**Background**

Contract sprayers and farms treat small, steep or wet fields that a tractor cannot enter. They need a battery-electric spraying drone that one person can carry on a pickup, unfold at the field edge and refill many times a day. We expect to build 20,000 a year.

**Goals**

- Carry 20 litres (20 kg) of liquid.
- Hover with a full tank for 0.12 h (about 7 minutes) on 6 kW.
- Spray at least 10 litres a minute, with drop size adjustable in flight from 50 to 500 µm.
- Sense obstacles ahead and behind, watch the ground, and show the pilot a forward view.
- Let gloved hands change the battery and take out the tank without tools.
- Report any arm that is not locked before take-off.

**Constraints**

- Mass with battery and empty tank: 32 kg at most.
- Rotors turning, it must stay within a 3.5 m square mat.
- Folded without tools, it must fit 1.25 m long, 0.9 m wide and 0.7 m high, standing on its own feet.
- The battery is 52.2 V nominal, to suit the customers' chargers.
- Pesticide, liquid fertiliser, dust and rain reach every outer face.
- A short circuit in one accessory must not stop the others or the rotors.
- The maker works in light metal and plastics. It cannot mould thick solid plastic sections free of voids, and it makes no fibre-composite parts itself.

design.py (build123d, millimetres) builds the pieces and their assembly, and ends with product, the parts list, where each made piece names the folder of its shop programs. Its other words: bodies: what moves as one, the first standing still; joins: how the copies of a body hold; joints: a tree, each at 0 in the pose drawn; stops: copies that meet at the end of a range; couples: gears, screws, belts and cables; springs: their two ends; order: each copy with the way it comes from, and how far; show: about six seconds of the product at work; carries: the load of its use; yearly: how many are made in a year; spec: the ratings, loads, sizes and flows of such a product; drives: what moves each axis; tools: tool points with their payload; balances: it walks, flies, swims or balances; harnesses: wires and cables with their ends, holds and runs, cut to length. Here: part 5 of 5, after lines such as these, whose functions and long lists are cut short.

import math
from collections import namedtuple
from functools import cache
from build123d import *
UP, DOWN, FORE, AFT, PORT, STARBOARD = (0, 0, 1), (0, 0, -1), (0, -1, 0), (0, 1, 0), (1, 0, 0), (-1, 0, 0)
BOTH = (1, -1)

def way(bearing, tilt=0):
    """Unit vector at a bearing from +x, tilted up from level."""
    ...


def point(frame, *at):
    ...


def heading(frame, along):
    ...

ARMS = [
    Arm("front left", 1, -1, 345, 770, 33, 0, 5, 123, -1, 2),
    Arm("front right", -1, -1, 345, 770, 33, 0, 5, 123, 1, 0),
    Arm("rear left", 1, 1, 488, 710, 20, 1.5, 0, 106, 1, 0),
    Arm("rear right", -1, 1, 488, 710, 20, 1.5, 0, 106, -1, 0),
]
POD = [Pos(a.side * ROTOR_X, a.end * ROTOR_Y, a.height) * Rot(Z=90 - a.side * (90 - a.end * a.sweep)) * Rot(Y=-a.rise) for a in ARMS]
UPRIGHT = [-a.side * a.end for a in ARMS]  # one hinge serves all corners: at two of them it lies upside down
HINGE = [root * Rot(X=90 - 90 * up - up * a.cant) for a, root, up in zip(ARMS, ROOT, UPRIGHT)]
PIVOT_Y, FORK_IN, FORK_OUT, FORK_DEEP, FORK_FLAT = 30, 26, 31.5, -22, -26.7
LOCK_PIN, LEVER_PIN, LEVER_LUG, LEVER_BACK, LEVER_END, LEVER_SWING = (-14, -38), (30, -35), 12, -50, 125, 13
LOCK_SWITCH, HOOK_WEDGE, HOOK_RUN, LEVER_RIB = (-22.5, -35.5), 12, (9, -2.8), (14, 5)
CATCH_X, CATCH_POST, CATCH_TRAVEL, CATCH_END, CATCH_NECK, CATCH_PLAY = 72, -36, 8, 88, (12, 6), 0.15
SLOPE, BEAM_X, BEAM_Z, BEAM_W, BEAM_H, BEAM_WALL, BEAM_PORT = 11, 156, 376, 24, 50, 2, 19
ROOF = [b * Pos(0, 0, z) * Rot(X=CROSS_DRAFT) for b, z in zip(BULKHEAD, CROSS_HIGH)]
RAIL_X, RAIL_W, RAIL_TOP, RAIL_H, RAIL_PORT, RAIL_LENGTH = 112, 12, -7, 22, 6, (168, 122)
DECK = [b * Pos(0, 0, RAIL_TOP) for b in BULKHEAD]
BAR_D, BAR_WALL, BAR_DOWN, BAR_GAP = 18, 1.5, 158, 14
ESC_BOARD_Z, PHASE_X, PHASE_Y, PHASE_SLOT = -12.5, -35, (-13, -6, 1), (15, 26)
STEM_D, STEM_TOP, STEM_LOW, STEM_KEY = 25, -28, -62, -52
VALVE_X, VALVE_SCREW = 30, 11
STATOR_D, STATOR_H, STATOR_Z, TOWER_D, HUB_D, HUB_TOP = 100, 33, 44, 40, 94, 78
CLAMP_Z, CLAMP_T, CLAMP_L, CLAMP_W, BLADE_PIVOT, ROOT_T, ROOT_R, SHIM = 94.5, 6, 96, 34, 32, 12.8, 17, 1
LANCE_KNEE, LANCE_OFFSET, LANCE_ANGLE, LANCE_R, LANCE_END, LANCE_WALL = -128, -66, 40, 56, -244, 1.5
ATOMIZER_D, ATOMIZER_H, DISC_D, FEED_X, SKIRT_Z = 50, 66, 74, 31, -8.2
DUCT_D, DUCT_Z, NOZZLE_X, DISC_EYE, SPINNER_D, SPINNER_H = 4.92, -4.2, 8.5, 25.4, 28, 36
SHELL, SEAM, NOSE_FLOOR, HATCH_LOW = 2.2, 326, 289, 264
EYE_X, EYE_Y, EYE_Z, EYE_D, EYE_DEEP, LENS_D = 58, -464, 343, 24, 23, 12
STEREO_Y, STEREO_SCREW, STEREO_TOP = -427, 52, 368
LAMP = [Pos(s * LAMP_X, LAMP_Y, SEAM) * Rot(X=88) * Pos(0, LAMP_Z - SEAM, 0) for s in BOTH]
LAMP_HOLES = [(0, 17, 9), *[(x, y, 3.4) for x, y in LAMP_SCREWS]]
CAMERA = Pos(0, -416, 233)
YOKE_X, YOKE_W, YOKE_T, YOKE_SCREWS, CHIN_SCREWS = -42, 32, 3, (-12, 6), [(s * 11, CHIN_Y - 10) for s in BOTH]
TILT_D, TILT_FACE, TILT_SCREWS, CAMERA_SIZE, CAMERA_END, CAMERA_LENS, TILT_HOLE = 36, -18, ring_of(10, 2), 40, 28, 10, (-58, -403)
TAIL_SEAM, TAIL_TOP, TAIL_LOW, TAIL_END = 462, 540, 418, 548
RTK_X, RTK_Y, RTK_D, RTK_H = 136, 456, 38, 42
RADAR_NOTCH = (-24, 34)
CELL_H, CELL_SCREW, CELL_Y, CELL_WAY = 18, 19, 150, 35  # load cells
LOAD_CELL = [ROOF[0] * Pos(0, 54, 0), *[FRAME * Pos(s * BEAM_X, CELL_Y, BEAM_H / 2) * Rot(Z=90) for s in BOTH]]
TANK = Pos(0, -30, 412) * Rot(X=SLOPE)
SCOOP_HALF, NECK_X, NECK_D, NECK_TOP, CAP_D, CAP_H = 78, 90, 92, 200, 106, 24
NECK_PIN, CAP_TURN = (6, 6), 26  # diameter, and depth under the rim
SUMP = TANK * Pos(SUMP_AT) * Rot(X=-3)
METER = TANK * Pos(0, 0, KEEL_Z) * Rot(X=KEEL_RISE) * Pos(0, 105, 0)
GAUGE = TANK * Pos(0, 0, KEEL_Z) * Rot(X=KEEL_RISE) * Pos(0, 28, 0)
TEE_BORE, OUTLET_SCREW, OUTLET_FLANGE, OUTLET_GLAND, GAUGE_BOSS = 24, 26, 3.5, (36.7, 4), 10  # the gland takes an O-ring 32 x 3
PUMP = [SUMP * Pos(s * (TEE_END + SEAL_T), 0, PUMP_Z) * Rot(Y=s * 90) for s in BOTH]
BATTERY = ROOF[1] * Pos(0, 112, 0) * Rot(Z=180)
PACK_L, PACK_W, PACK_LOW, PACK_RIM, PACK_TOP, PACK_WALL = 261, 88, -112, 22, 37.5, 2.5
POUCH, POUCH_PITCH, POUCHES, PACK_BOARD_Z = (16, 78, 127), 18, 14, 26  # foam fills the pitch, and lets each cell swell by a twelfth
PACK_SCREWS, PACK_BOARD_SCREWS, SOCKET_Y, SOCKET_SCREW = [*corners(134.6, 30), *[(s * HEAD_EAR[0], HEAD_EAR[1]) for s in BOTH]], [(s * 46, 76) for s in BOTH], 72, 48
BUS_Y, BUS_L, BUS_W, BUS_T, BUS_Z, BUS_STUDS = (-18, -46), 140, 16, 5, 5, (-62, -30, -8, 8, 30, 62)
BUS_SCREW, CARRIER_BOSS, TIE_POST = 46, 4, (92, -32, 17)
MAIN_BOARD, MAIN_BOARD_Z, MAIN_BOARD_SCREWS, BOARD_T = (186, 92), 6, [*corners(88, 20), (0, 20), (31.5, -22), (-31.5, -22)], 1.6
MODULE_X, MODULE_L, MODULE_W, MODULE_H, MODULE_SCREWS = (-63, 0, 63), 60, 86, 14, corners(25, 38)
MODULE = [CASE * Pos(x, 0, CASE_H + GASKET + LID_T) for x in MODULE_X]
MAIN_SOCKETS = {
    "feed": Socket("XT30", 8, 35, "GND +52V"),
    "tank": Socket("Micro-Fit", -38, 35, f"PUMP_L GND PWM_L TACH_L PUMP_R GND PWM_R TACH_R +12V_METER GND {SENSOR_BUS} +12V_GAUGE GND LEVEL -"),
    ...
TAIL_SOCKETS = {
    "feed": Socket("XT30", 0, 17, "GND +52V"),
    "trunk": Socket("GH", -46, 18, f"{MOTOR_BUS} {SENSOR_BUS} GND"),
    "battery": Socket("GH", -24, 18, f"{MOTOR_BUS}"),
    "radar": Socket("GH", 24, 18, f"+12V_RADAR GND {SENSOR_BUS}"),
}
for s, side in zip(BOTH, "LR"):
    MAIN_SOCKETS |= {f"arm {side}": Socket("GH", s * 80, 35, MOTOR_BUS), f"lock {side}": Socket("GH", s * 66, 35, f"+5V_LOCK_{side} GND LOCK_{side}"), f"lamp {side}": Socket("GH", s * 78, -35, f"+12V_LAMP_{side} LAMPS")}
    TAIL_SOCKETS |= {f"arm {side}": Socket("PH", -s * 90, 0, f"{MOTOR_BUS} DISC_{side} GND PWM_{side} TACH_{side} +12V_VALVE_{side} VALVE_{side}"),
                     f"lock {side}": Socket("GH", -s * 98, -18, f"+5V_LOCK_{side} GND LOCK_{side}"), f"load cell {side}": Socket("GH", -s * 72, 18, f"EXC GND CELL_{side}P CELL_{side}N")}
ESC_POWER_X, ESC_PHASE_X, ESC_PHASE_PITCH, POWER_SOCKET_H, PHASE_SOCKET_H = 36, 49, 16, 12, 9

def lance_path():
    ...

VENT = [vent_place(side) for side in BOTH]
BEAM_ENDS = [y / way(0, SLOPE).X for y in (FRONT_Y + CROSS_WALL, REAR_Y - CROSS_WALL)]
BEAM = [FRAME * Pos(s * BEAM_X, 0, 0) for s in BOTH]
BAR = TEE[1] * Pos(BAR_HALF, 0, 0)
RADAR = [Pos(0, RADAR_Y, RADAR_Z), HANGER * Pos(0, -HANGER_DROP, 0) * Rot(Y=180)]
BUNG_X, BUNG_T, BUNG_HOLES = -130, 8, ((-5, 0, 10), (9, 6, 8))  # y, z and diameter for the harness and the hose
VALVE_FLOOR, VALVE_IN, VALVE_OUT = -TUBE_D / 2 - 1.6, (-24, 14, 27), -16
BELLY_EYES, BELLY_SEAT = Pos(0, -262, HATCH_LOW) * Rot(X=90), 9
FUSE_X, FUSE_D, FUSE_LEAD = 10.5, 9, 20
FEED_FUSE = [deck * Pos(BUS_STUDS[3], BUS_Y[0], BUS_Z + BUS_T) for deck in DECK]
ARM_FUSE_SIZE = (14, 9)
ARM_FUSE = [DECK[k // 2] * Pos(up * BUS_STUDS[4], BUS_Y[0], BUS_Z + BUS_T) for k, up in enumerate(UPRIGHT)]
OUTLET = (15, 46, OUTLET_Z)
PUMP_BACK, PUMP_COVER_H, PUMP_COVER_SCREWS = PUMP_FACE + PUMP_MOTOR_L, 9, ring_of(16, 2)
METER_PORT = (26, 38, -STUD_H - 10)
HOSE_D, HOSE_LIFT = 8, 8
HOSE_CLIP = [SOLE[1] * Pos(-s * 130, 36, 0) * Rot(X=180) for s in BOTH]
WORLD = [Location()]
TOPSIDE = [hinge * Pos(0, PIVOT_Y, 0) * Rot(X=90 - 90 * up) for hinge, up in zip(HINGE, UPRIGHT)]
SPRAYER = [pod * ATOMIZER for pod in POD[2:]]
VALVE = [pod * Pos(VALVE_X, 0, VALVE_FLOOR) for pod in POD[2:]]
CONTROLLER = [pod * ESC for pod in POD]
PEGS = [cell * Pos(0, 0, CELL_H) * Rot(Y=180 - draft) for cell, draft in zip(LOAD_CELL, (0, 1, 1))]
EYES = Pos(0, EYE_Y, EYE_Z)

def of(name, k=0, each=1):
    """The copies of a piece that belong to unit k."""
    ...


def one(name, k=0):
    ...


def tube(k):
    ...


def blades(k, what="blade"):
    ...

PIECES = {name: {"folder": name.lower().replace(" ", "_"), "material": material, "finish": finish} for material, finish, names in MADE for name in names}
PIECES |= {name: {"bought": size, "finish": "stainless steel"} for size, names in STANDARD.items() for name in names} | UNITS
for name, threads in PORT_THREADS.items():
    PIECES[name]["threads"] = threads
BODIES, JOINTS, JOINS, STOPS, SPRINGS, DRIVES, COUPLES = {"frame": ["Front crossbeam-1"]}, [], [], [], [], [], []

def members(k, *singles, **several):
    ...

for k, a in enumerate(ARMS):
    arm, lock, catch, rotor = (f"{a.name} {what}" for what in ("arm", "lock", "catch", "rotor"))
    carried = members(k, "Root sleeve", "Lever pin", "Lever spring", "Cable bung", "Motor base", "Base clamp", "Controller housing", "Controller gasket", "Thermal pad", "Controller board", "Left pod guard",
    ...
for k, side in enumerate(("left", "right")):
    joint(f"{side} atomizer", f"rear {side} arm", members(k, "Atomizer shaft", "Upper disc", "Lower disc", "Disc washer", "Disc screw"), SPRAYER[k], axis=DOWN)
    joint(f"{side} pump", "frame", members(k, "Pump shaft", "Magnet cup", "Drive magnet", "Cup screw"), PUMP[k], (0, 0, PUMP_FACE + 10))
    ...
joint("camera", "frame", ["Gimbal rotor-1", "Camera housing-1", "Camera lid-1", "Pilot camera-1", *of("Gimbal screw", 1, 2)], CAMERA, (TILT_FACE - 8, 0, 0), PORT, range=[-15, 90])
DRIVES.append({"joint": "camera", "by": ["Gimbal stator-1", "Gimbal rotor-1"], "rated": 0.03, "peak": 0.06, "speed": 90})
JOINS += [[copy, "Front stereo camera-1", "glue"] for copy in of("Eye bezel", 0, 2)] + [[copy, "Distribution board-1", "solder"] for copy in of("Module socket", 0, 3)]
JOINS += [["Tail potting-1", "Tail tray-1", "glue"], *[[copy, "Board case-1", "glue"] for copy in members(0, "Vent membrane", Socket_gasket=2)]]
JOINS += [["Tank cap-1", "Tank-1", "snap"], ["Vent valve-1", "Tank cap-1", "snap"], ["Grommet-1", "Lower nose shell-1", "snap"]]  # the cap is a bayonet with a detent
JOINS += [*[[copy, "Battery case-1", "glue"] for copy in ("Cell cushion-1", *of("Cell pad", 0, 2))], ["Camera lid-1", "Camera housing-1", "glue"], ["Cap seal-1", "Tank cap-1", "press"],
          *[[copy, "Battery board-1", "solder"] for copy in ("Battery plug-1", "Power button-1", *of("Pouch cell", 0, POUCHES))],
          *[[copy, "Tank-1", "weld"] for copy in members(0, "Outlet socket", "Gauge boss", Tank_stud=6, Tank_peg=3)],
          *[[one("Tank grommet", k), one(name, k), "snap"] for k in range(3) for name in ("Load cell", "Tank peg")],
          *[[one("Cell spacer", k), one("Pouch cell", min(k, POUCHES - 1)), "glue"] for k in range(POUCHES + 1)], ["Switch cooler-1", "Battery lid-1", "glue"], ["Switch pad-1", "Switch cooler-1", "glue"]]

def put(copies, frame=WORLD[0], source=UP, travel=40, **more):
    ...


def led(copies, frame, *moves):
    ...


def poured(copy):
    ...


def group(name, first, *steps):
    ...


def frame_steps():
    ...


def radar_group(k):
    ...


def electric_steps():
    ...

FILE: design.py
def arm_steps(k):
    at, pod, pivot = HINGE[k], POD[k], TOPSIDE[k]
    bearings = [put(members(2 * k + i, "Bearing outer ring", "Bearing inner ring"), pod, source) for i, source in enumerate((DOWN, UP))]
    return [
        group(f"bell {k}", one("Rotor bell", k), put(one("Motor shaft", k), pod, UP, 80), put(one("Magnet ring", k), pod, DOWN, 70)),
        group(f"motor {k}", one("Stator hub", k), *bearings, put(one("Stator", k), pod, UP, 50), put(one("Wave washer", k), pod), put(f"@bell {k}", pod, UP, 70), put(one("Circlip", k), pod, DOWN),
              put(one("Motor base", k), pod, DOWN), put(of("Hub screw", k, 4), pod, DOWN)),
        group(f"catch {k}", one("Safety catch", k), put(one("Catch spring", k), at, PORT)),
        group(f"lever {k}", one("Lock lever", k), put(f"@catch {k}", at, AFT), put(one("Catch button", k), at, FORE), put(one("Catch screw", k), at, FORE)),
        group(f"arm {k}", one("Root sleeve", k), *[put(one("Pivot bush", 2 * k + i), pivot, source) for i, source in enumerate((UP, DOWN))], put(tube(k), at, PORT, 90),
              *[put(one("Sleeve screw", 2 * k + i), at, source) for i, source in enumerate((UP, DOWN))],
              put(one("Lever spring", k), at, FORE), put(f"@lever {k}", at, FORE), put(one("Lever pin", k), at), put(one("Cable bung", k), pod, PORT), put(f"@motor {k}", pod)),
        led(f"@arm {k}", at, way(HOOK_WEDGE - 90) * 10, (80, 0, 0)), put(one("Pivot washer", k), pivot), put(one("Pivot bolt", k), pivot, UP, 90), put(one("Pivot nut", k), pivot, DOWN, 20)]


def pod_steps(k):
    pod, j = POD[k], k - 2
    steps = [group(f"bridge {k}", one("Controller board", k), put(members(k, "Power socket", Phase_socket=3), pod)),
             group(f"controller {k}", one("Controller housing", k), put(one("Beacon lens", k), pod, DOWN), put(one("Thermal pad", k), pod), put(f"@bridge {k}", pod), put(of("Controller board screw", k, 4), pod),
                   poured(one("Controller potting", k)), put(one("Controller gasket", k), pod))]
    if k < 2:
        steps += [put(one("Base clamp", k), pod, DOWN), put(one("Link antenna", k), pod, DOWN, 50)]
    else:
        steps += [group(f"clamp {k}", one("Base clamp", k), put(one("Spray valve", j), pod, UP, 50), put(of("Valve screw", j, 2), pod, DOWN)), put(f"@clamp {k}", pod, DOWN),
                  group(f"spinner {j}", members(j, "Atomizer motor", "Atomizer shaft"), put(one("Atomizer base", j), pod, DOWN), put(of("Atomizer motor screw", j, 2), pod, DOWN),
                        put(one("Duct ball", j), pod, PORT), put(one("Atomizer pad", j), pod)),
                  put(one("Lance", j), pod, DOWN, 50), put(one("Atomizer housing", j), pod, DOWN), put(one("Lance screw", j), pod, AFT), put(f"@spinner {j}", pod, DOWN),
                  put(of("Atomizer screw", j, 3), pod, DOWN), *[put(one(name, j), pod, DOWN) for name in ("Upper disc", "Lower disc", "Disc washer", "Disc screw")]]
    return steps + [put(of("Base screw", k, 4), pod), put(of("Pod screw", k, 2), pod, DOWN), put(one("Stem screw", k), pod, AFT), put(f"@controller {k}", pod, DOWN), put(of("Controller screw", k, 4), pod, DOWN)]


def propeller_steps(k):
    pod = POD[k]
    moulded = [group(f"blade {k} {i}", spar, put(skin, pod)) for i, (spar, skin) in enumerate(zip(blades(k, "spar"), blades(k)))]
    lower, upper = [f"@blade {k} {i}" for i in (0, 1)][::-ARMS[k].spin]  # folded, one blade lies over the other
    return [*moulded, put(one("Left pod guard", k), pod, AFT, 70), put(one("Right pod guard", k), pod, FORE, 70), put(of("Guard screw", 2 * k, 2), pod, AFT), put(of("Guard screw", 2 * k + 1, 2), pod, FORE),
            *[put(copies, pod) for copies in (one("Cooling cover", k), of("Cover screw", k, 4), one("Lower blade clamp", k), of("Blade washer", 2 * k, 2), lower, upper, of("Friction ring", k, 2),
                                              of("Blade washer", 2 * k + 1, 2), one("Upper blade clamp", k), of("Clamp screw", k, 4), of("Blade bolt", k, 2))]]


def shell_steps():
    lamps = [step for k, at in enumerate(LAMP) for step in (put(one("Lamp module", k), at), put(one("Lamp housing", k), at), put(of("Lamp screw", k, 2), at, DOWN, 16), put(one("Vent grille", k), VENT[k]))]
    return [
        radar_group(0),
        group("nose", "Upper nose shell-1", *lamps, put("@radar 0", travel=80), put(of("Radar screw", 0, 3), source=DOWN), led("Front stereo camera-1", EYES, (0, 24, 0), (0, 0, -50)),
              put(of("Stereo screw", 0, 2), source=DOWN), put(of("Eye bezel", 0, 2), source=FORE)),
        put("@nose", travel=120), put(of("Roof screw", 0, 2), travel=70),
        group("chin", "Lower nose shell-1", put("Grommet-1", source=DOWN), put("Gimbal mount-1", source=DOWN), put(of("Mount screw", 0, 2), source=DOWN, travel=70), put("Gimbal yoke-1", source=DOWN), put(of("Yoke screw", 0, 2), source=DOWN),
              put(["Gimbal stator-1", "Gimbal rotor-1"], source=DOWN), put(of("Gimbal screw", 0, 2), source=STARBOARD), put("Camera housing-1", source=PORT, travel=60),
              put(of("Gimbal screw", 1, 2), source=PORT, travel=60), put("Pilot camera-1", source=PORT), put("Camera lid-1", source=PORT)),
        put("@chin", source=DOWN, travel=60), put(of("Shell screw", 0, 4) + of("Floor screw", 0, 2), source=DOWN, travel=100),
        group("tail", "Upper tail shell-1", put(of("RTK antenna", 0, 2)), put(of("Antenna nut", 0, 2), source=DOWN)),
        put("@tail", travel=100), put(of("Roof screw", 1, 2), travel=60), put("Lower tail shell-1", source=DOWN, travel=60), put(of("Shell screw", 1, 4) + of("Floor screw", 1, 2), source=DOWN, travel=115)]


def tank_steps():
    pumps, fitted = [], []
    for k, at in enumerate(PUMP):
        front, rear = of("Thrust ring", k, 2)
        pumps += [group(f"drive {k}", members(k, "Pump motor", "Pump shaft"), put(one("Pump housing", k), at, DOWN), put(of("Pump motor screw", k, 4), at, DOWN, 50), put(one("Magnet cup", k), at, DOWN),
                        put(one("Cup screw", k), at, PORT), put(one("Drive magnet", k), at, DOWN), put(one("Pump cover", k), at), put(of("Pump cover screw", k, 2), at)),
                  group(f"impeller {k}", one("Impeller", k), put(one("Impeller bush", k), at, DOWN), put(one("Impeller magnet", k), at)),
                  group(f"volute {k}", one("Volute", k), put(one("Pump collar", k), at, DOWN), put(one("Union end", k), at, DOWN)),
                  group(f"pump {k}", one("Pump can", k), *[put(copy, at, DOWN, 50) for copy in (one("Pump spindle", k), rear, f"@impeller {k}", front, one("Pump O-ring", k), f"@volute {k}")],
                        put(f"@drive {k}", at), put(of("Volute screw", k, 4), at, DOWN, 16))]
        fitted += [put(one("Port seal", k), at), put(f"@pump {k}", at, UP, 20), put(one("Pump strap", k), SUMP, DOWN, 70), put(of("Strap screw", k, 2), SUMP, DOWN, 50)]
    return [*pumps, group("cap", "Tank cap-1", put(["Cap seal-1", "Vent valve-1"], TANK, DOWN)),
            group("tank", "Tank-1", put(of("Tank stud", 0, 4), SUMP, DOWN), put(of("Tank stud", 2, 2), METER, DOWN), *[put(one("Tank peg", k), at) for k, at in enumerate(PEGS)],
                  put("Gauge boss-1", GAUGE, DOWN), *[put(copies, SUMP, DOWN) for copies in ("Outlet socket-1", "Outlet O-ring-1", "Outlet tee-1", of("Outlet screw", 0, 2))],
                  put("Level gauge-1", GAUGE, DOWN, 80), put("Strainer-1", SUMP, DOWN, 70), put("Port seal-3", SUMP, DOWN), put("Drain cap-1", SUMP, DOWN), *fitted, put("Flow meter-1", METER, DOWN),
                  put(of("Meter screw", 0, 2), METER, DOWN), put("@cap", TANK, turn={"at": point(TANK, NECK_X, 0, NECK_TOP), "axis": heading(TANK, UP), "angle": -CAP_TURN})),
            put("@tank", travel=350)]


ORDER = [
    *frame_steps(), *electric_steps(), *[step for k in range(4) for step in arm_steps(k)], *[step for k in range(4) for step in pod_steps(k)], *shell_steps(), *tank_steps(),
    group("hatch", "Belly hatch-1", put("Belly stereo camera-1"), put(of("Stereo screw", 1, 2))), put("@hatch", source=DOWN), put(of("Hatch screw", 0, 4), source=DOWN),
    *[step for k in range(4) for step in propeller_steps(k)],
    group("stack", "Cell spacer-1", *[put(copy, BATTERY, PORT, 20) for k in range(POUCHES) for copy in (one("Pouch cell", k), one("Cell spacer", k + 1))]),
    group("battery lid", "Battery lid-1", put("Battery handle-1", BATTERY), *[put(copies, BATTERY, DOWN) for copies in (of("Handle screw", 0, 4), "Switch cooler-1", "Switch pad-1")]),
    group("battery", "Battery case-1", put("Cell cushion-1", BATTERY, UP, 150), put(of("Cell pad", 0, 2), BATTERY, UP, 50),
          put("@stack", BATTERY, UP, 150), put("Battery board-1", BATTERY),
          put(of("Battery screw", 0, 2), BATTERY), put("Battery plug-1", BATTERY, DOWN), put("Power button-1", BATTERY), put("@battery lid", BATTERY), put(of("Battery screw", 0, 8)[2:], BATTERY)),
    put("@battery", BATTERY, UP, 200),
]


# ======== Wiring and hoses
# +52V, 14 cells, 115 A in hover, 210 A rated, 320 A at peak: battery board's 300 A fuse and its switch > battery socket > links > rear bus bars > both trunks > front bus bars.
#   The power button wakes the pack; pressed again, it opens the switch and stops every drive.
#   The guarded stop on the pilot's remote control opens the same switch, by radio and the motor CAN bus.
#   Each rotor: its controller board (29 A, 80 A at peak; 40 A in each phase), behind a 100 A fuse on the plus bar, by its arm harness; commands on the motor CAN bus.
#   The arm's plus lead has a woven sleeve of its own inside the braid, from the bus carrier's post past the hinge into the tube; it is not drawn.
#   Distribution board and tail board: each behind a 10 A fuse on its plus bar.
#   Each pump: its own driver behind a 4 A fuse on the distribution board, speed from the spray board, by the tank harness.
#   Each atomizer: its own driver behind a 3 A fuse on the tail board, by the rear arm harness.
# Each lower supply has a fuse and a 100 V 1 A converter of its own, so that a short stops only that one.
# Accessories that share a converter have an electronic fuse each, which holds a short to 1.2 times the accessory's own current and then cuts it off.
#   Distribution board, 12 V: radio; front radar; left lamp and front stereo camera; right lamp and belly stereo camera; gimbal, flow meter and level probe.
#   Distribution board, 5 V: flight board; spray board, pilot camera, front lock switches, and the flight board's second supply through a diode.
#   Tail board, 12 V: rear radar; spray valves, and a 5 V regulator for the logic and the rear lock switches.
# Plugs are filled with silicone grease, and lugs are painted over with it.
# Load cells: HX711 inputs on the spray and tail boards.
# Each hose has an ear clip on each of its barbs; the clips are not drawn

FREE_LENGTHS = {  # of each run in turn
    "Front left arm": [66, 56, 115, 851, 75, 119, 41, 164], "Front left phases": [96], "Front left lock": [145, 80],
    "Front right arm": [66, 56, 115, 851, 75, 119, 175, 164], "Front right phases": [96], "Front right lock": [105, 80],
    "Rear left arm": [66, 56, 120, 766, 75, 124, 420, 159], "Rear left phases": [96], "Rear left lock": [70, 95],
    "Rear right arm": [66, 56, 120, 766, 75, 124, 420, 159], "Rear right phases": [96], "Rear right lock": [100, 95],
    "Left trunk": [652, 90, 105, 90, 105, 115, 105, 175, 165], "Left lamp": [140], "Left load cell": [60, 125, 230], "Left pump hose": [113], "Left arm hose": [340, 970],
    "Left lance hose": [145, 120],
    "Right trunk": [652, 90, 105, 90, 105, 250, 105], "Right lamp": [140], "Right load cell": [60, 125, 230], "Right pump hose": [101], "Right arm hose": [340, 970],
    "Right lance hose": [145, 120],
    "Nose feed": [120, 95], "Tail feed": [90, 75], "Battery data": [140], "Front load cell": [38, 155], "Front radar": [115], "Rear radar": [85, 225, 65],
    "Front stereo": [90], "Belly stereo": [100], "Gimbal": [115, 80, 55, 60], "Tank lead": [130], "Tank": [90, 75, 105, 135, 150, 75, 125],
}
HARNESSES = []
COLOURS = {"GND": "black", "+": "red", "PUMP": "red", "DISC": "red", "EXC": "red", "MCAN_H": "yellow", "SCAN_H": "yellow", "MCAN_L": "green", "SCAN_L": "green", "TACH": "blue", "USB_P": "green", "": "white"}
HEAVY, FEED, LIGHT, FINE = "AWG10 silicone", "AWG16 silicone", "AWG24 silicone", "AWG26 PTFE"
POLES, TANK_PLUG = ("+52V", "GND"), (-90, -188, 284)


def colour(net):
    return next(name for start, name in COLOURS.items() if net.startswith(start))


def end_on(copy, by, frame, at, out, **more):
    return {"on": copy, "by": by, "at": point(frame, *at), "out": heading(frame, out).normalized(), **more}


def hold(frame, at, along, **by):
    return {"at": point(frame, *at), "along": heading(frame, along).normalized(), **by}


def plug(end, name):
    """A socket of the distribution (0) or tail (1) board, and its nets."""
    table = (MAIN_SOCKETS, TAIL_SOCKETS)[end]
    return {"board": ("Distribution board-1", "Tail board-1")[end], "ref": f"J{list(table).index(name) + 1}", "keyed": "label"}, table[name].nets.split()


def lug(end, pole, x, out):
    return end_on(one("Bus bar", 2 * end + pole), "ring M5", DECK[end], (x, BUS_Y[pole], BUS_Z + BUS_T), (*out, 0), row=UP)


def aerial(x):
    return end_on("Radio module-1", "SMA", MODULE[2], (x, MODULE_W / 2, 8), AFT)


def via(frame, *points, side=1):
    return [point(frame, side * x, y, z) for x, y, z in points]


def run(start, end, *points, **more):
    return {"via": [start, 0, *[p for row in points for p in row], end], **more}


def wires(nets, start, end, size=FINE, amps=0.1, first=1):
    """Pin for pin; the first two carry the load."""
    return [[net, f"{start}.{first + i}", f"{end}.{i + 1}", f"{size} {colour(net)}", amps if i < 2 else 0.05] for i, net in enumerate(nets)]


def coax(start, end):
    return {"kind": "coax RG178", "d": 1.8, "from": start, "to": end}


def harness(name, after, ends, runs, holds=None, **conductors):
    for each, length in zip(runs, FREE_LENGTHS.get(name, ())):
        each["via"][1] = length
    HARNESSES.append({"name": name, "after": after, "ends": ends, "holds": holds or {}, "runs": runs, **conductors})


def chain(first, last, way_on, **more):
    """The runs and holds between two ends, from rows of points and holds in turn."""
    runs, holds, points = [], {}, []
    for step in way_on:
        if isinstance(step, dict):
            name = f"hold{len(holds) + 1}"
            runs.append(run(first, name, points, **more))
            holds[name], first, points = step, name, []
        else:
            points += step
    return [*runs, run(first, last, points, **more)], holds


def loom(name, after, end, socket, unit_end, *way_on, amps=0.1, cover="braid"):
    """From one unit to a board's socket."""
    board, nets = plug(end, socket)
    harness(name, after, {"board": board, "unit": unit_end}, *chain("unit", "board", way_on, cover=cover), wires=wires(nets, "board", "unit", amps=amps))


def hose(name, after, size, start, end, *way_on):
    harness(name, after, {"in": start, "out": end}, *chain("in", "out", way_on), cables=[{"kind": f"black PU hose {size[0]}x{size[1]}", "d": size[0], "from": "in", "to": "out"}])


def arm_wiring(k):
    a, end, j, pod, letter = ARMS[k], k // 2, k % 2, POD[k], "LR"[k % 2]
    deck, s, title, board = DECK[end], UPRIGHT[k], a.name.capitalize(), one("Controller board", k)
    bus, nets = plug(end, f"arm {letter}")
    ends = {"plus": end_on(one("Arm fuse", k), "lead", ARM_FUSE[k], (s * ARM_FUSE_SIZE[0] / 2, FUSE_X, FUSE_LEAD), (s, 0, 0)), "minus": lug(end, 1, s * BUS_STUDS[4], (s, 0.5))}
    ends |= {"bus": bus, "signal": {"board": board, "ref": "J3"},
             "power": end_on(one("Power socket", k), "XT90", CONTROLLER[k], (ESC_POWER_X, 0, ESC_BOARD_Z + BOARD_T + POWER_SOCKET_H), UP, row=heading(pod, FORE), exit=heading(pod, STARBOARD))}
    holds = {"post": hold(deck, (s * TIE_POST[0], TIE_POST[1], TIE_POST[2] + 5.5), (s, 0, 0), tie=one("Bus carrier", end)), "pod": hold(pod, (BUNG_X + BUNG_T / 2, *BUNG_HOLES[0][:2]), PORT, by=one("Cable bung", k))}
    runs = [run("plus", "post", via(deck, (64, -20, 26), side=s)), run("minus", "post", via(deck, (62, -36, 18), side=s)),
            run("bus", "post", via(deck, *([(80, -74, -13), (72, -63.5, -4), (62, -60, 12), (62, -42, 25)], [(86, -90, 34), (64, -62, 38), (66, -38, 28)])[end], side=s), cover=("twisted", "tape")[end]),
            run("post", "pod", via(HINGE[k], (-30, -17, 0), (0, -4, 0), (60, 0, 0)), cover="braid"),
            run("pod", "power"), run("pod", "signal", via(pod, (-80, 12, 8), (-60, 24, -6), (-46, 16, -16)), cover="twisted")]
    leads = [[net, f"{name}.1", f"power.{pole + 1}", f"{HEAVY} {colour(net)}", 29] for pole, (net, name) in enumerate(zip(POLES, ("plus", "minus")))] + wires(nets[:2], "bus", "signal")
    if end == 0:
        ends |= {"radio": aerial(6 * s), "antenna": end_on(one("Link antenna", k), "lead", pod, (0, 0, STEM_TOP), UP)}
        runs += [run("radio", "post", via(deck, *[(48, -38, 30), (-60, -32, 28)] * (s < 0))), run("pod", "antenna", via(pod, (-80, -10, 6), (-45, -24, 4), (-10, -10, 0)))]
    else:
        ends |= {"disc": end_on(one("Atomizer motor", j), "JST PH 4", SPRAYER[j], (0, 0, SPINNER_H), UP, row=heading(pod, AFT)), "valve": end_on(one("Spray valve", j), "lead", VALVE[j], (-12, -12, 28), STARBOARD)}
        runs += [run("pod", "disc", via(pod, (-80, -14, 0), (-45, -25, -4), (-10, -10, -2), (0, 0, -40), *lance_path()[0][1:]), cover="sleeve"),
                 run("pod", "valve", via(pod, (-80, -12, 8), (-45, -24, 10)), cover="twisted")]
        leads += wires(nets[2:6], "bus", "disc", LIGHT, 1.9, 3) + wires(nets[6:], "bus", "valve", FINE, 0.4, 7)
    harness(f"{title} arm", one("Pivot nut", k), ends, runs, holds, wires=leads, cables=[coax("radio", "antenna")] * (end == 0))

    ends = {"board": end_on(of("Phase socket", k, 3)[1], "bullet", CONTROLLER[k], (ESC_PHASE_X, 0, ESC_BOARD_Z + BOARD_T + PHASE_SOCKET_H), UP, row=heading(pod, AFT), pitch=ESC_PHASE_PITCH, mm2=6, amps=80),
            "motor": end_on(one("Stator", k), "lead", pod, (PHASE_X - 3, PHASE_Y[1], STATOR_Z - 5), DOWN, row=heading(pod, AFT), pitch=PHASE_Y[1] - PHASE_Y[0])}
    harness(f"{title} phases", one("Pivot nut", k), ends, [run("motor", "board", cover="braid")],
            wires=[[net, f"motor.{pin}", f"board.{pin}", f"{HEAVY} {shade}", 40] for pin, (net, shade) in enumerate(zip("UVW", ("blue", "yellow", "orange")), 1)])

    switch = end_on(one("Lock switch", k), "lead", HINGE[k], (LOCK_SWITCH[0] - 4, LOCK_SWITCH[1], FORK_OUT + 3), STARBOARD)
    before, tie, *beyond = (((132, -46, -12), (RAIL_X, -72, -RAIL_H - 1.3), (88, -94, -24)), ((140, -48, 6 + 16 * s), (RAIL_X + RAIL_W / 2 + 1.3, -63.4, -6), (119, -65, 20), (108, -100, 24)))[end]
    loom(f"{title} lock", one("Pivot nut", k), end, f"lock {letter}", switch, via(HINGE[k], (-40, -36, FORK_OUT + 1)), via(deck, before, side=s),
         hold(deck, (s * tie[0], *tie[1:]), FORE, tie=one(("Nose rail", "Tail rail")[end], s < 0)), via(deck, *beyond, side=s), cover="sleeve")


def side_wiring(j):
    s, title, letter, k = BOTH[j], ("Left", "Right")[j], "LR"[j], j + 2
    ends, holds, runs = {}, {}, [run("nose", "tail", via(BEAM[j], (0, BEAM_ENDS[0] + 10, 0), (0, BEAM_ENDS[1] - 10, 0)), cover="braid")]
    for end, (place, out) in enumerate((("nose", s), ("tail", -s))):
        holds[place] = hold(DECK[end], (out * (BEAM_X - 3), -6, -RAIL_TOP - BOTH[end]), (out * 0.45, 1, 0.2 * BOTH[end]))
        for pole, name in enumerate(("plus", "minus")):
            ends[f"{place}_{name}"] = lug(end, pole, out * BUS_STUDS[5], (out, 0))
            runs.append(run(f"{place}_{name}", place, via(DECK[end], (126, (-22, -40)[pole], 8), side=out)))
    leads = [[net, f"tail_{name}.1", f"nose_{name}.1", f"{HEAVY} {colour(net)}", 33] for net, name in zip(POLES, ("plus", "minus"))]
    ends |= {"radio": aerial(18 * s), "antenna": end_on(one("RTK antenna", j), "SMA", WORLD[0], (s * RTK_X, RTK_Y, TAIL_TOP - 12), DOWN, after="Roof screw-4")}
    runs += [run("radio", "nose", via(DECK[0], *[(-30, -46, 32), (60, -50, 32)] * (s < 0), (104, -50, 22), (140, -44, 8), side=s)),
             run("antenna", "tail", via(DECK[1], (RTK_X, -52, 36), (142, -42, 10), side=-s))]
    if s > 0:
        (ends["main"], nets), (ends["hub"], _) = plug(0, "trunk"), plug(1, "trunk")
        runs += [run("main", "nose", via(DECK[0], (54, -70, -22), (RAIL_X, -56, -28), (146, -40, -6)), cover="twisted"),
                 run("hub", "tail", via(DECK[1], (-52, -72, 26), (-90, -60, 18), (-140, -48, 4)), cover="twisted")]
        leads += wires(nets, "main", "hub")
    harness(f"{title} trunk", "Module screw-12", ends, runs, holds, wires=leads, cables=[coax("radio", "antenna")])

    loom(f"{title} lamp", "Roof screw-2", 0, f"lamp {letter}", end_on(one("Lamp module", j), "lead", LAMP[j], (*LAMP_HOLES[0][:2], 0), DOWN),
         via(DECK[0], (152, -154, 14), (130, -150, -20), (RAIL_X, -150, -28), (84, -151, -22), side=s), amps=0.5, cover="twisted")

    loom(f"{title} load cell", "Module screw-12", 1, f"load cell {letter}", end_on(one("Load cell", j + 1), "lead", LOAD_CELL[j + 1], (10.5, 0, 9), PORT),
         *[hold(BEAM[j], (0, y, BEAM_H / 2 + 1.6), AFT, by="tape", on=one("Side beam", j)) for y in (215, 335)],
         via(DECK[1], (BEAM_X, 0, CELL_WAY - RAIL_TOP), (140, -28, 48), (80, -68, 40), side=-s), cover="sleeve")

    x, y, z = METER_PORT
    hose(f"{title} pump hose", "Meter screw-2", (12, 9), end_on(one("Volute", j), "fitting", PUMP[j], OUTLET, AFT), end_on("Flow meter-1", "fitting", METER, (s * x, -y, z), FORE))
    hose(f"{title} arm hose", one("Pivot nut", k), (HOSE_D, 6), end_on("Flow meter-1", "fitting", METER, (s * x, y, z), AFT, after="@hatch"),
         end_on(one("Spray valve", j), "fitting", VALVE[j], VALVE_IN, STARBOARD), via(BATTERY, (70, -70, PACK_LOW - 12), (112, 10, PACK_LOW - 16), side=s),
         hold(HOSE_CLIP[j], (0, 0, HOSE_LIFT), AFT, by=one("Hose clip", j)), via(DECK[1], (140, -10, -46), (148, -48, -28), (150, -58, 2), (164, -38, 27), side=-s),
         via(HINGE[k], (0, -4, -10 * s), (80, 0, -10 * s)), via(POD[k], *[(BUNG_X + x, *BUNG_HOLES[1][:2]) for x in (-14, BUNG_T)], (-46, 18, 10)))
    knee, ankle = lance_path()[0][1:3]
    beside = (knee + ankle) / 2 + way(0, -LANCE_ANGLE) * (STEM_D + HOSE_D + 0.4) / 2
    hose(f"{title} lance hose", one("Disc screw", j), (HOSE_D, 6), end_on(one("Spray valve", j), "fitting", VALVE[j], (0, 0, VALVE_OUT), DOWN),
         end_on(one("Atomizer base", j), "fitting", SPRAYER[j], (FEED_X, 0, 14), UP), via(POD[k], (VALVE_X, 0, -90)),
         hold(POD[k], beside + (knee - ankle).normalized() * 14, ankle - knee, tie=one("Lance", j)))

def body_wiring():
    feeds = [("Nose feed", [(16, -52, 24), (13, -63.5, 0), (12, -70, -30)], (-1, -0.3), [(-28, -56, 10), (-26, -63.5, -2), (-6, -72, -30)]),
             ("Tail feed", [(18, -44, 34), (14, -62, 46), (3, -74, 46)], (-0.5, -1), [(-16, -64, 26), (-10, -72, 48)])]
    for end, (title, plus, out, minus) in enumerate(feeds):
        ends = {"board": plug(end, "feed")[0], "plus": end_on(one("Feed fuse", end), "lead", FEED_FUSE[end], (FUSE_X, -FUSE_D / 2, FUSE_LEAD), FORE), "minus": lug(end, 1, BUS_STUDS[2], out)}
        harness(title, "Module screw-12", ends, [run("plus", "board", via(DECK[end], *plus)), run("minus", "board", via(DECK[end], *minus))],
                wires=[[net, f"{name}.1", f"board.{2 - pole}", f"{FEED} {colour(net)}", 6] for pole, (name, net) in enumerate(zip(("plus", "minus"), POLES))])
    loom("Battery data", "Module screw-12", 1, "battery", end_on("Battery socket-1", "lead", BATTERY, (21, SOCKET_Y + 11, 6), AFT), via(DECK[1], (-21, -6, 60), (-26, -60, 50)), cover="twisted")
    loom("Front load cell", "Module screw-12", 0, "load cell", end_on("Load cell-1", "lead", LOAD_CELL[0], (0, -10.5, 9), FORE),
         hold(ROOF[0], (0, 8, 1.5), FORE, by="tape", on="Front crossbeam-1"), via(DECK[0], (20, -52, 42), (24, -63.5, 4), (26, -72, -14)), cover="sleeve")
    radars = [end_on(one("Radar core", k), "lead", at, (0, 0, 2), DOWN) for k, at in enumerate(RADAR)]
    loom("Front radar", "Roof screw-2", 0, "radar", radars[0], via(DECK[0], (2, -180, 20), (6, -168, -4), (9, -159, -18)), amps=0.85)
    loom("Rear radar", "Module screw-12", 1, "radar", radars[1], via(BAR, (-28, -36, 8)), hold(BAR, (-52, 0, BAR_D / 2 + 1.5), STARBOARD, tie="Crossbar-1"), via(BAR, (-66, 30, 12)),
         via(DECK[1], (-RADAR_NOTCH[0], 6 - RADAR_NOTCH[1], -30)), hold(DECK[1], (24, -50, -1.5), FORE, by="tape", on="Bus carrier-2"), via(DECK[1], (24, -63.4, 4), (26, -66, 24)), amps=0.85)
    loom("Front stereo", "Roof screw-2", 0, "eyes", end_on("Front stereo camera-1", "lead", WORLD[0], (40, STEREO_Y - 5, EYE_Z), AFT), via(DECK[0], (40, -180, 4), (40, -162, -18)), amps=0.25)
    loom("Belly stereo", "@tank", 0, "belly eyes", end_on("Belly stereo camera-1", "JST GH 4", BELLY_EYES, (0, BELLY_SEAT + 6, 9), UP, row=PORT), via(DECK[0], (0, -84, -46)), amps=0.25)

    (gimbal, drive), (camera, video) = plug(0, "gimbal"), plug(0, "camera")
    later = {"after": "Shell screw-4", "fitted_in_place": True}
    ends = {"gimbal": gimbal | later, "camera": camera | later, "motor": end_on("Gimbal stator-1", "JST GH 4", CAMERA, (YOKE_X + 7.5, TILT_D / 2, 0), AFT, row=UP),
            "module": end_on("Pilot camera-1", "JST SH 4", CAMERA, (-5, 0, 0), STARBOARD, row=UP)}
    runs = [run("module", "floor", via(CAMERA, (YOKE_X - 2, 0, 0), (-62, 4, 18)), cover="twisted"), run("motor", "floor", via(CAMERA, (-44, 28, 8), (-56, 18, 28)), cover="sleeve"),
            run("floor", "gimbal", cover="sleeve"), run("floor", "camera", cover="twisted")]
    harness("Gimbal", "Gimbal screw-4", ends, runs, {"floor": hold(WORLD[0], (*TILT_HOLE, NOSE_FLOOR + 1), UP, by="Grommet-1", after="Camera lid-1")},
            wires=wires(drive, "gimbal", "motor", amps=0.35) + wires(video, "camera", "module", "AWG28 PTFE", 0.4))

    board, nets = plug(0, "tank")
    leads = [*wires(nets[:4], "plug", "left", LIGHT, 2.3), *wires(nets[4:8], "plug", "right", LIGHT, 2.3, 5), *wires(nets[8:12], "plug", "meter", amps=0.2, first=9),
             *wires(nets[12:15], "plug", "gauge", first=13)]
    inline = {"by": "push-pull 16", "at": TANK_PLUG, "body": "frame"}
    harness("Tank lead", "@tank", {"board": board, "plug": inline | {"out": FORE, "mates": "Tank.plug"}}, [run("board", "plug", via(WORLD[0], (-50, -285, 284), (-92, -252, 283)), cover="braid")],
            wires=[[net, f"board.{pin}", f"plug.{pin}", size, amps] for pin, (net, _, _, size, amps) in enumerate(leads, 1)])
    ends = {"plug": inline | {"out": AFT, "mates": "Tank lead.plug"}, "meter": end_on("Flow meter-1", "lead", METER, (0, -24, -14), FORE), "gauge": end_on("Level gauge-1", "lead", GAUGE, (-11, 0, -GAUGE_BOSS - 5), STARBOARD)}
    ends |= {name: end_on(one("Pump motor", k), "lead", PUMP[k], (0, -20, PUMP_BACK + 2.6), FORE) for k, name in enumerate(("left", "right"))}
    holds = {name: hold(SUMP, (-40, y, z), AFT, by="tape", on="Tank-1") for name, y, z in (("front", -36, -4), ("back", 36, -2.2))}
    holds["side"] = hold(SUMP, (45, -40, -2.2), PORT, by="tape", on="Tank-1")
    runs = [run("plug", "front", cover="braid"), run("front", "back", cover="braid"),
            run("front", "side", via(SUMP, (-30, -26, -10), (-18, -40, -8), (0, -42, -8)), cover="sleeve"), run("side", "left", via(SUMP, (80, -52, -12), (124, -52, -38)), cover="sleeve"),
            run("front", "right", via(SUMP, (-58, -24, -10), (-84, -50, -20), (-124, -48, -38)), cover="sleeve"),
            run("back", "gauge", cover="sleeve"), run("back", "meter", via(GAUGE, (-30, 14, -8)), cover="sleeve")]
    harness("Tank", "@tank", ends, runs, holds, wires=leads)


for k in range(len(ARMS)):
    arm_wiring(k)
for j in range(2):
    side_wiring(j)
body_wiring()

SPREAD = {f"{a.name} blade {i}": 90 for a in ARMS for i in (1, 2)}
RUNNING = [f"{a.name} rotor" for a in ARMS] + [f"{side} {what}" for side in ("left", "right") for what in ("pump", "atomizer")]

product = {
    "name": "Four-rotor crop spraying drone",
    "yearly": 20000,
    "pieces": PIECES,
    "bodies": BODIES,
    "joins": JOINS,
    "joints": JOINTS,
    "stops": STOPS,
    "springs": SPRINGS,
    "couples": COUPLES,
    "drives": DRIVES,
    "tools": [{"on": "Tank-1", "at": point(TANK, 0, 50, 50), "payload_kg": 20}],
    "balances": True,
    "carries": [{"on": ["Tank-1"], "newtons": 200}],
    "harnesses": HARNESSES,
    "order": ORDER,
    "spec": {"grams": 32000, "volts": 52.2, "watts": 6000, "run_hours": 0.12,  # mass with battery; power and time in hover with a full tank
             "loads": [{"on": one("Rotor bell", k), "newtons": 130, "way": heading(pod, UP), "at": point(pod, 0, 0, CLAMP_Z)} for k, pod in enumerate(POD)],
             "flows": [{"of": "water", "bar": 2.5, "in": point(SUMP, 0, 0, 8), "out": point(at, OUTLET[0], OUTLET[1] - 2, OUTLET[2]), "bore": 5} for at in PUMP]},
    "show": [
        {"move": SPREAD, "seconds": 1},
        {"move": {**dict.fromkeys(RUNNING, 1080), "camera": 70}, "seconds": 3, "steady": True},
        {"move": {**dict.fromkeys(SPREAD, 0), "camera": 0}, "seconds": 1},
        {"move": {f"{a.name} catch": CATCH_TRAVEL for a in ARMS}, "seconds": 0.2},
        {"move": {f"{a.name} lock": LEVER_SWING for a in ARMS}, "seconds": 0.3},
        *[{"move": {f"{a.name} arm": a.fold for a in ARMS if a.end == end}, "seconds": 1} for end in (-1, 1)],
    ],
}
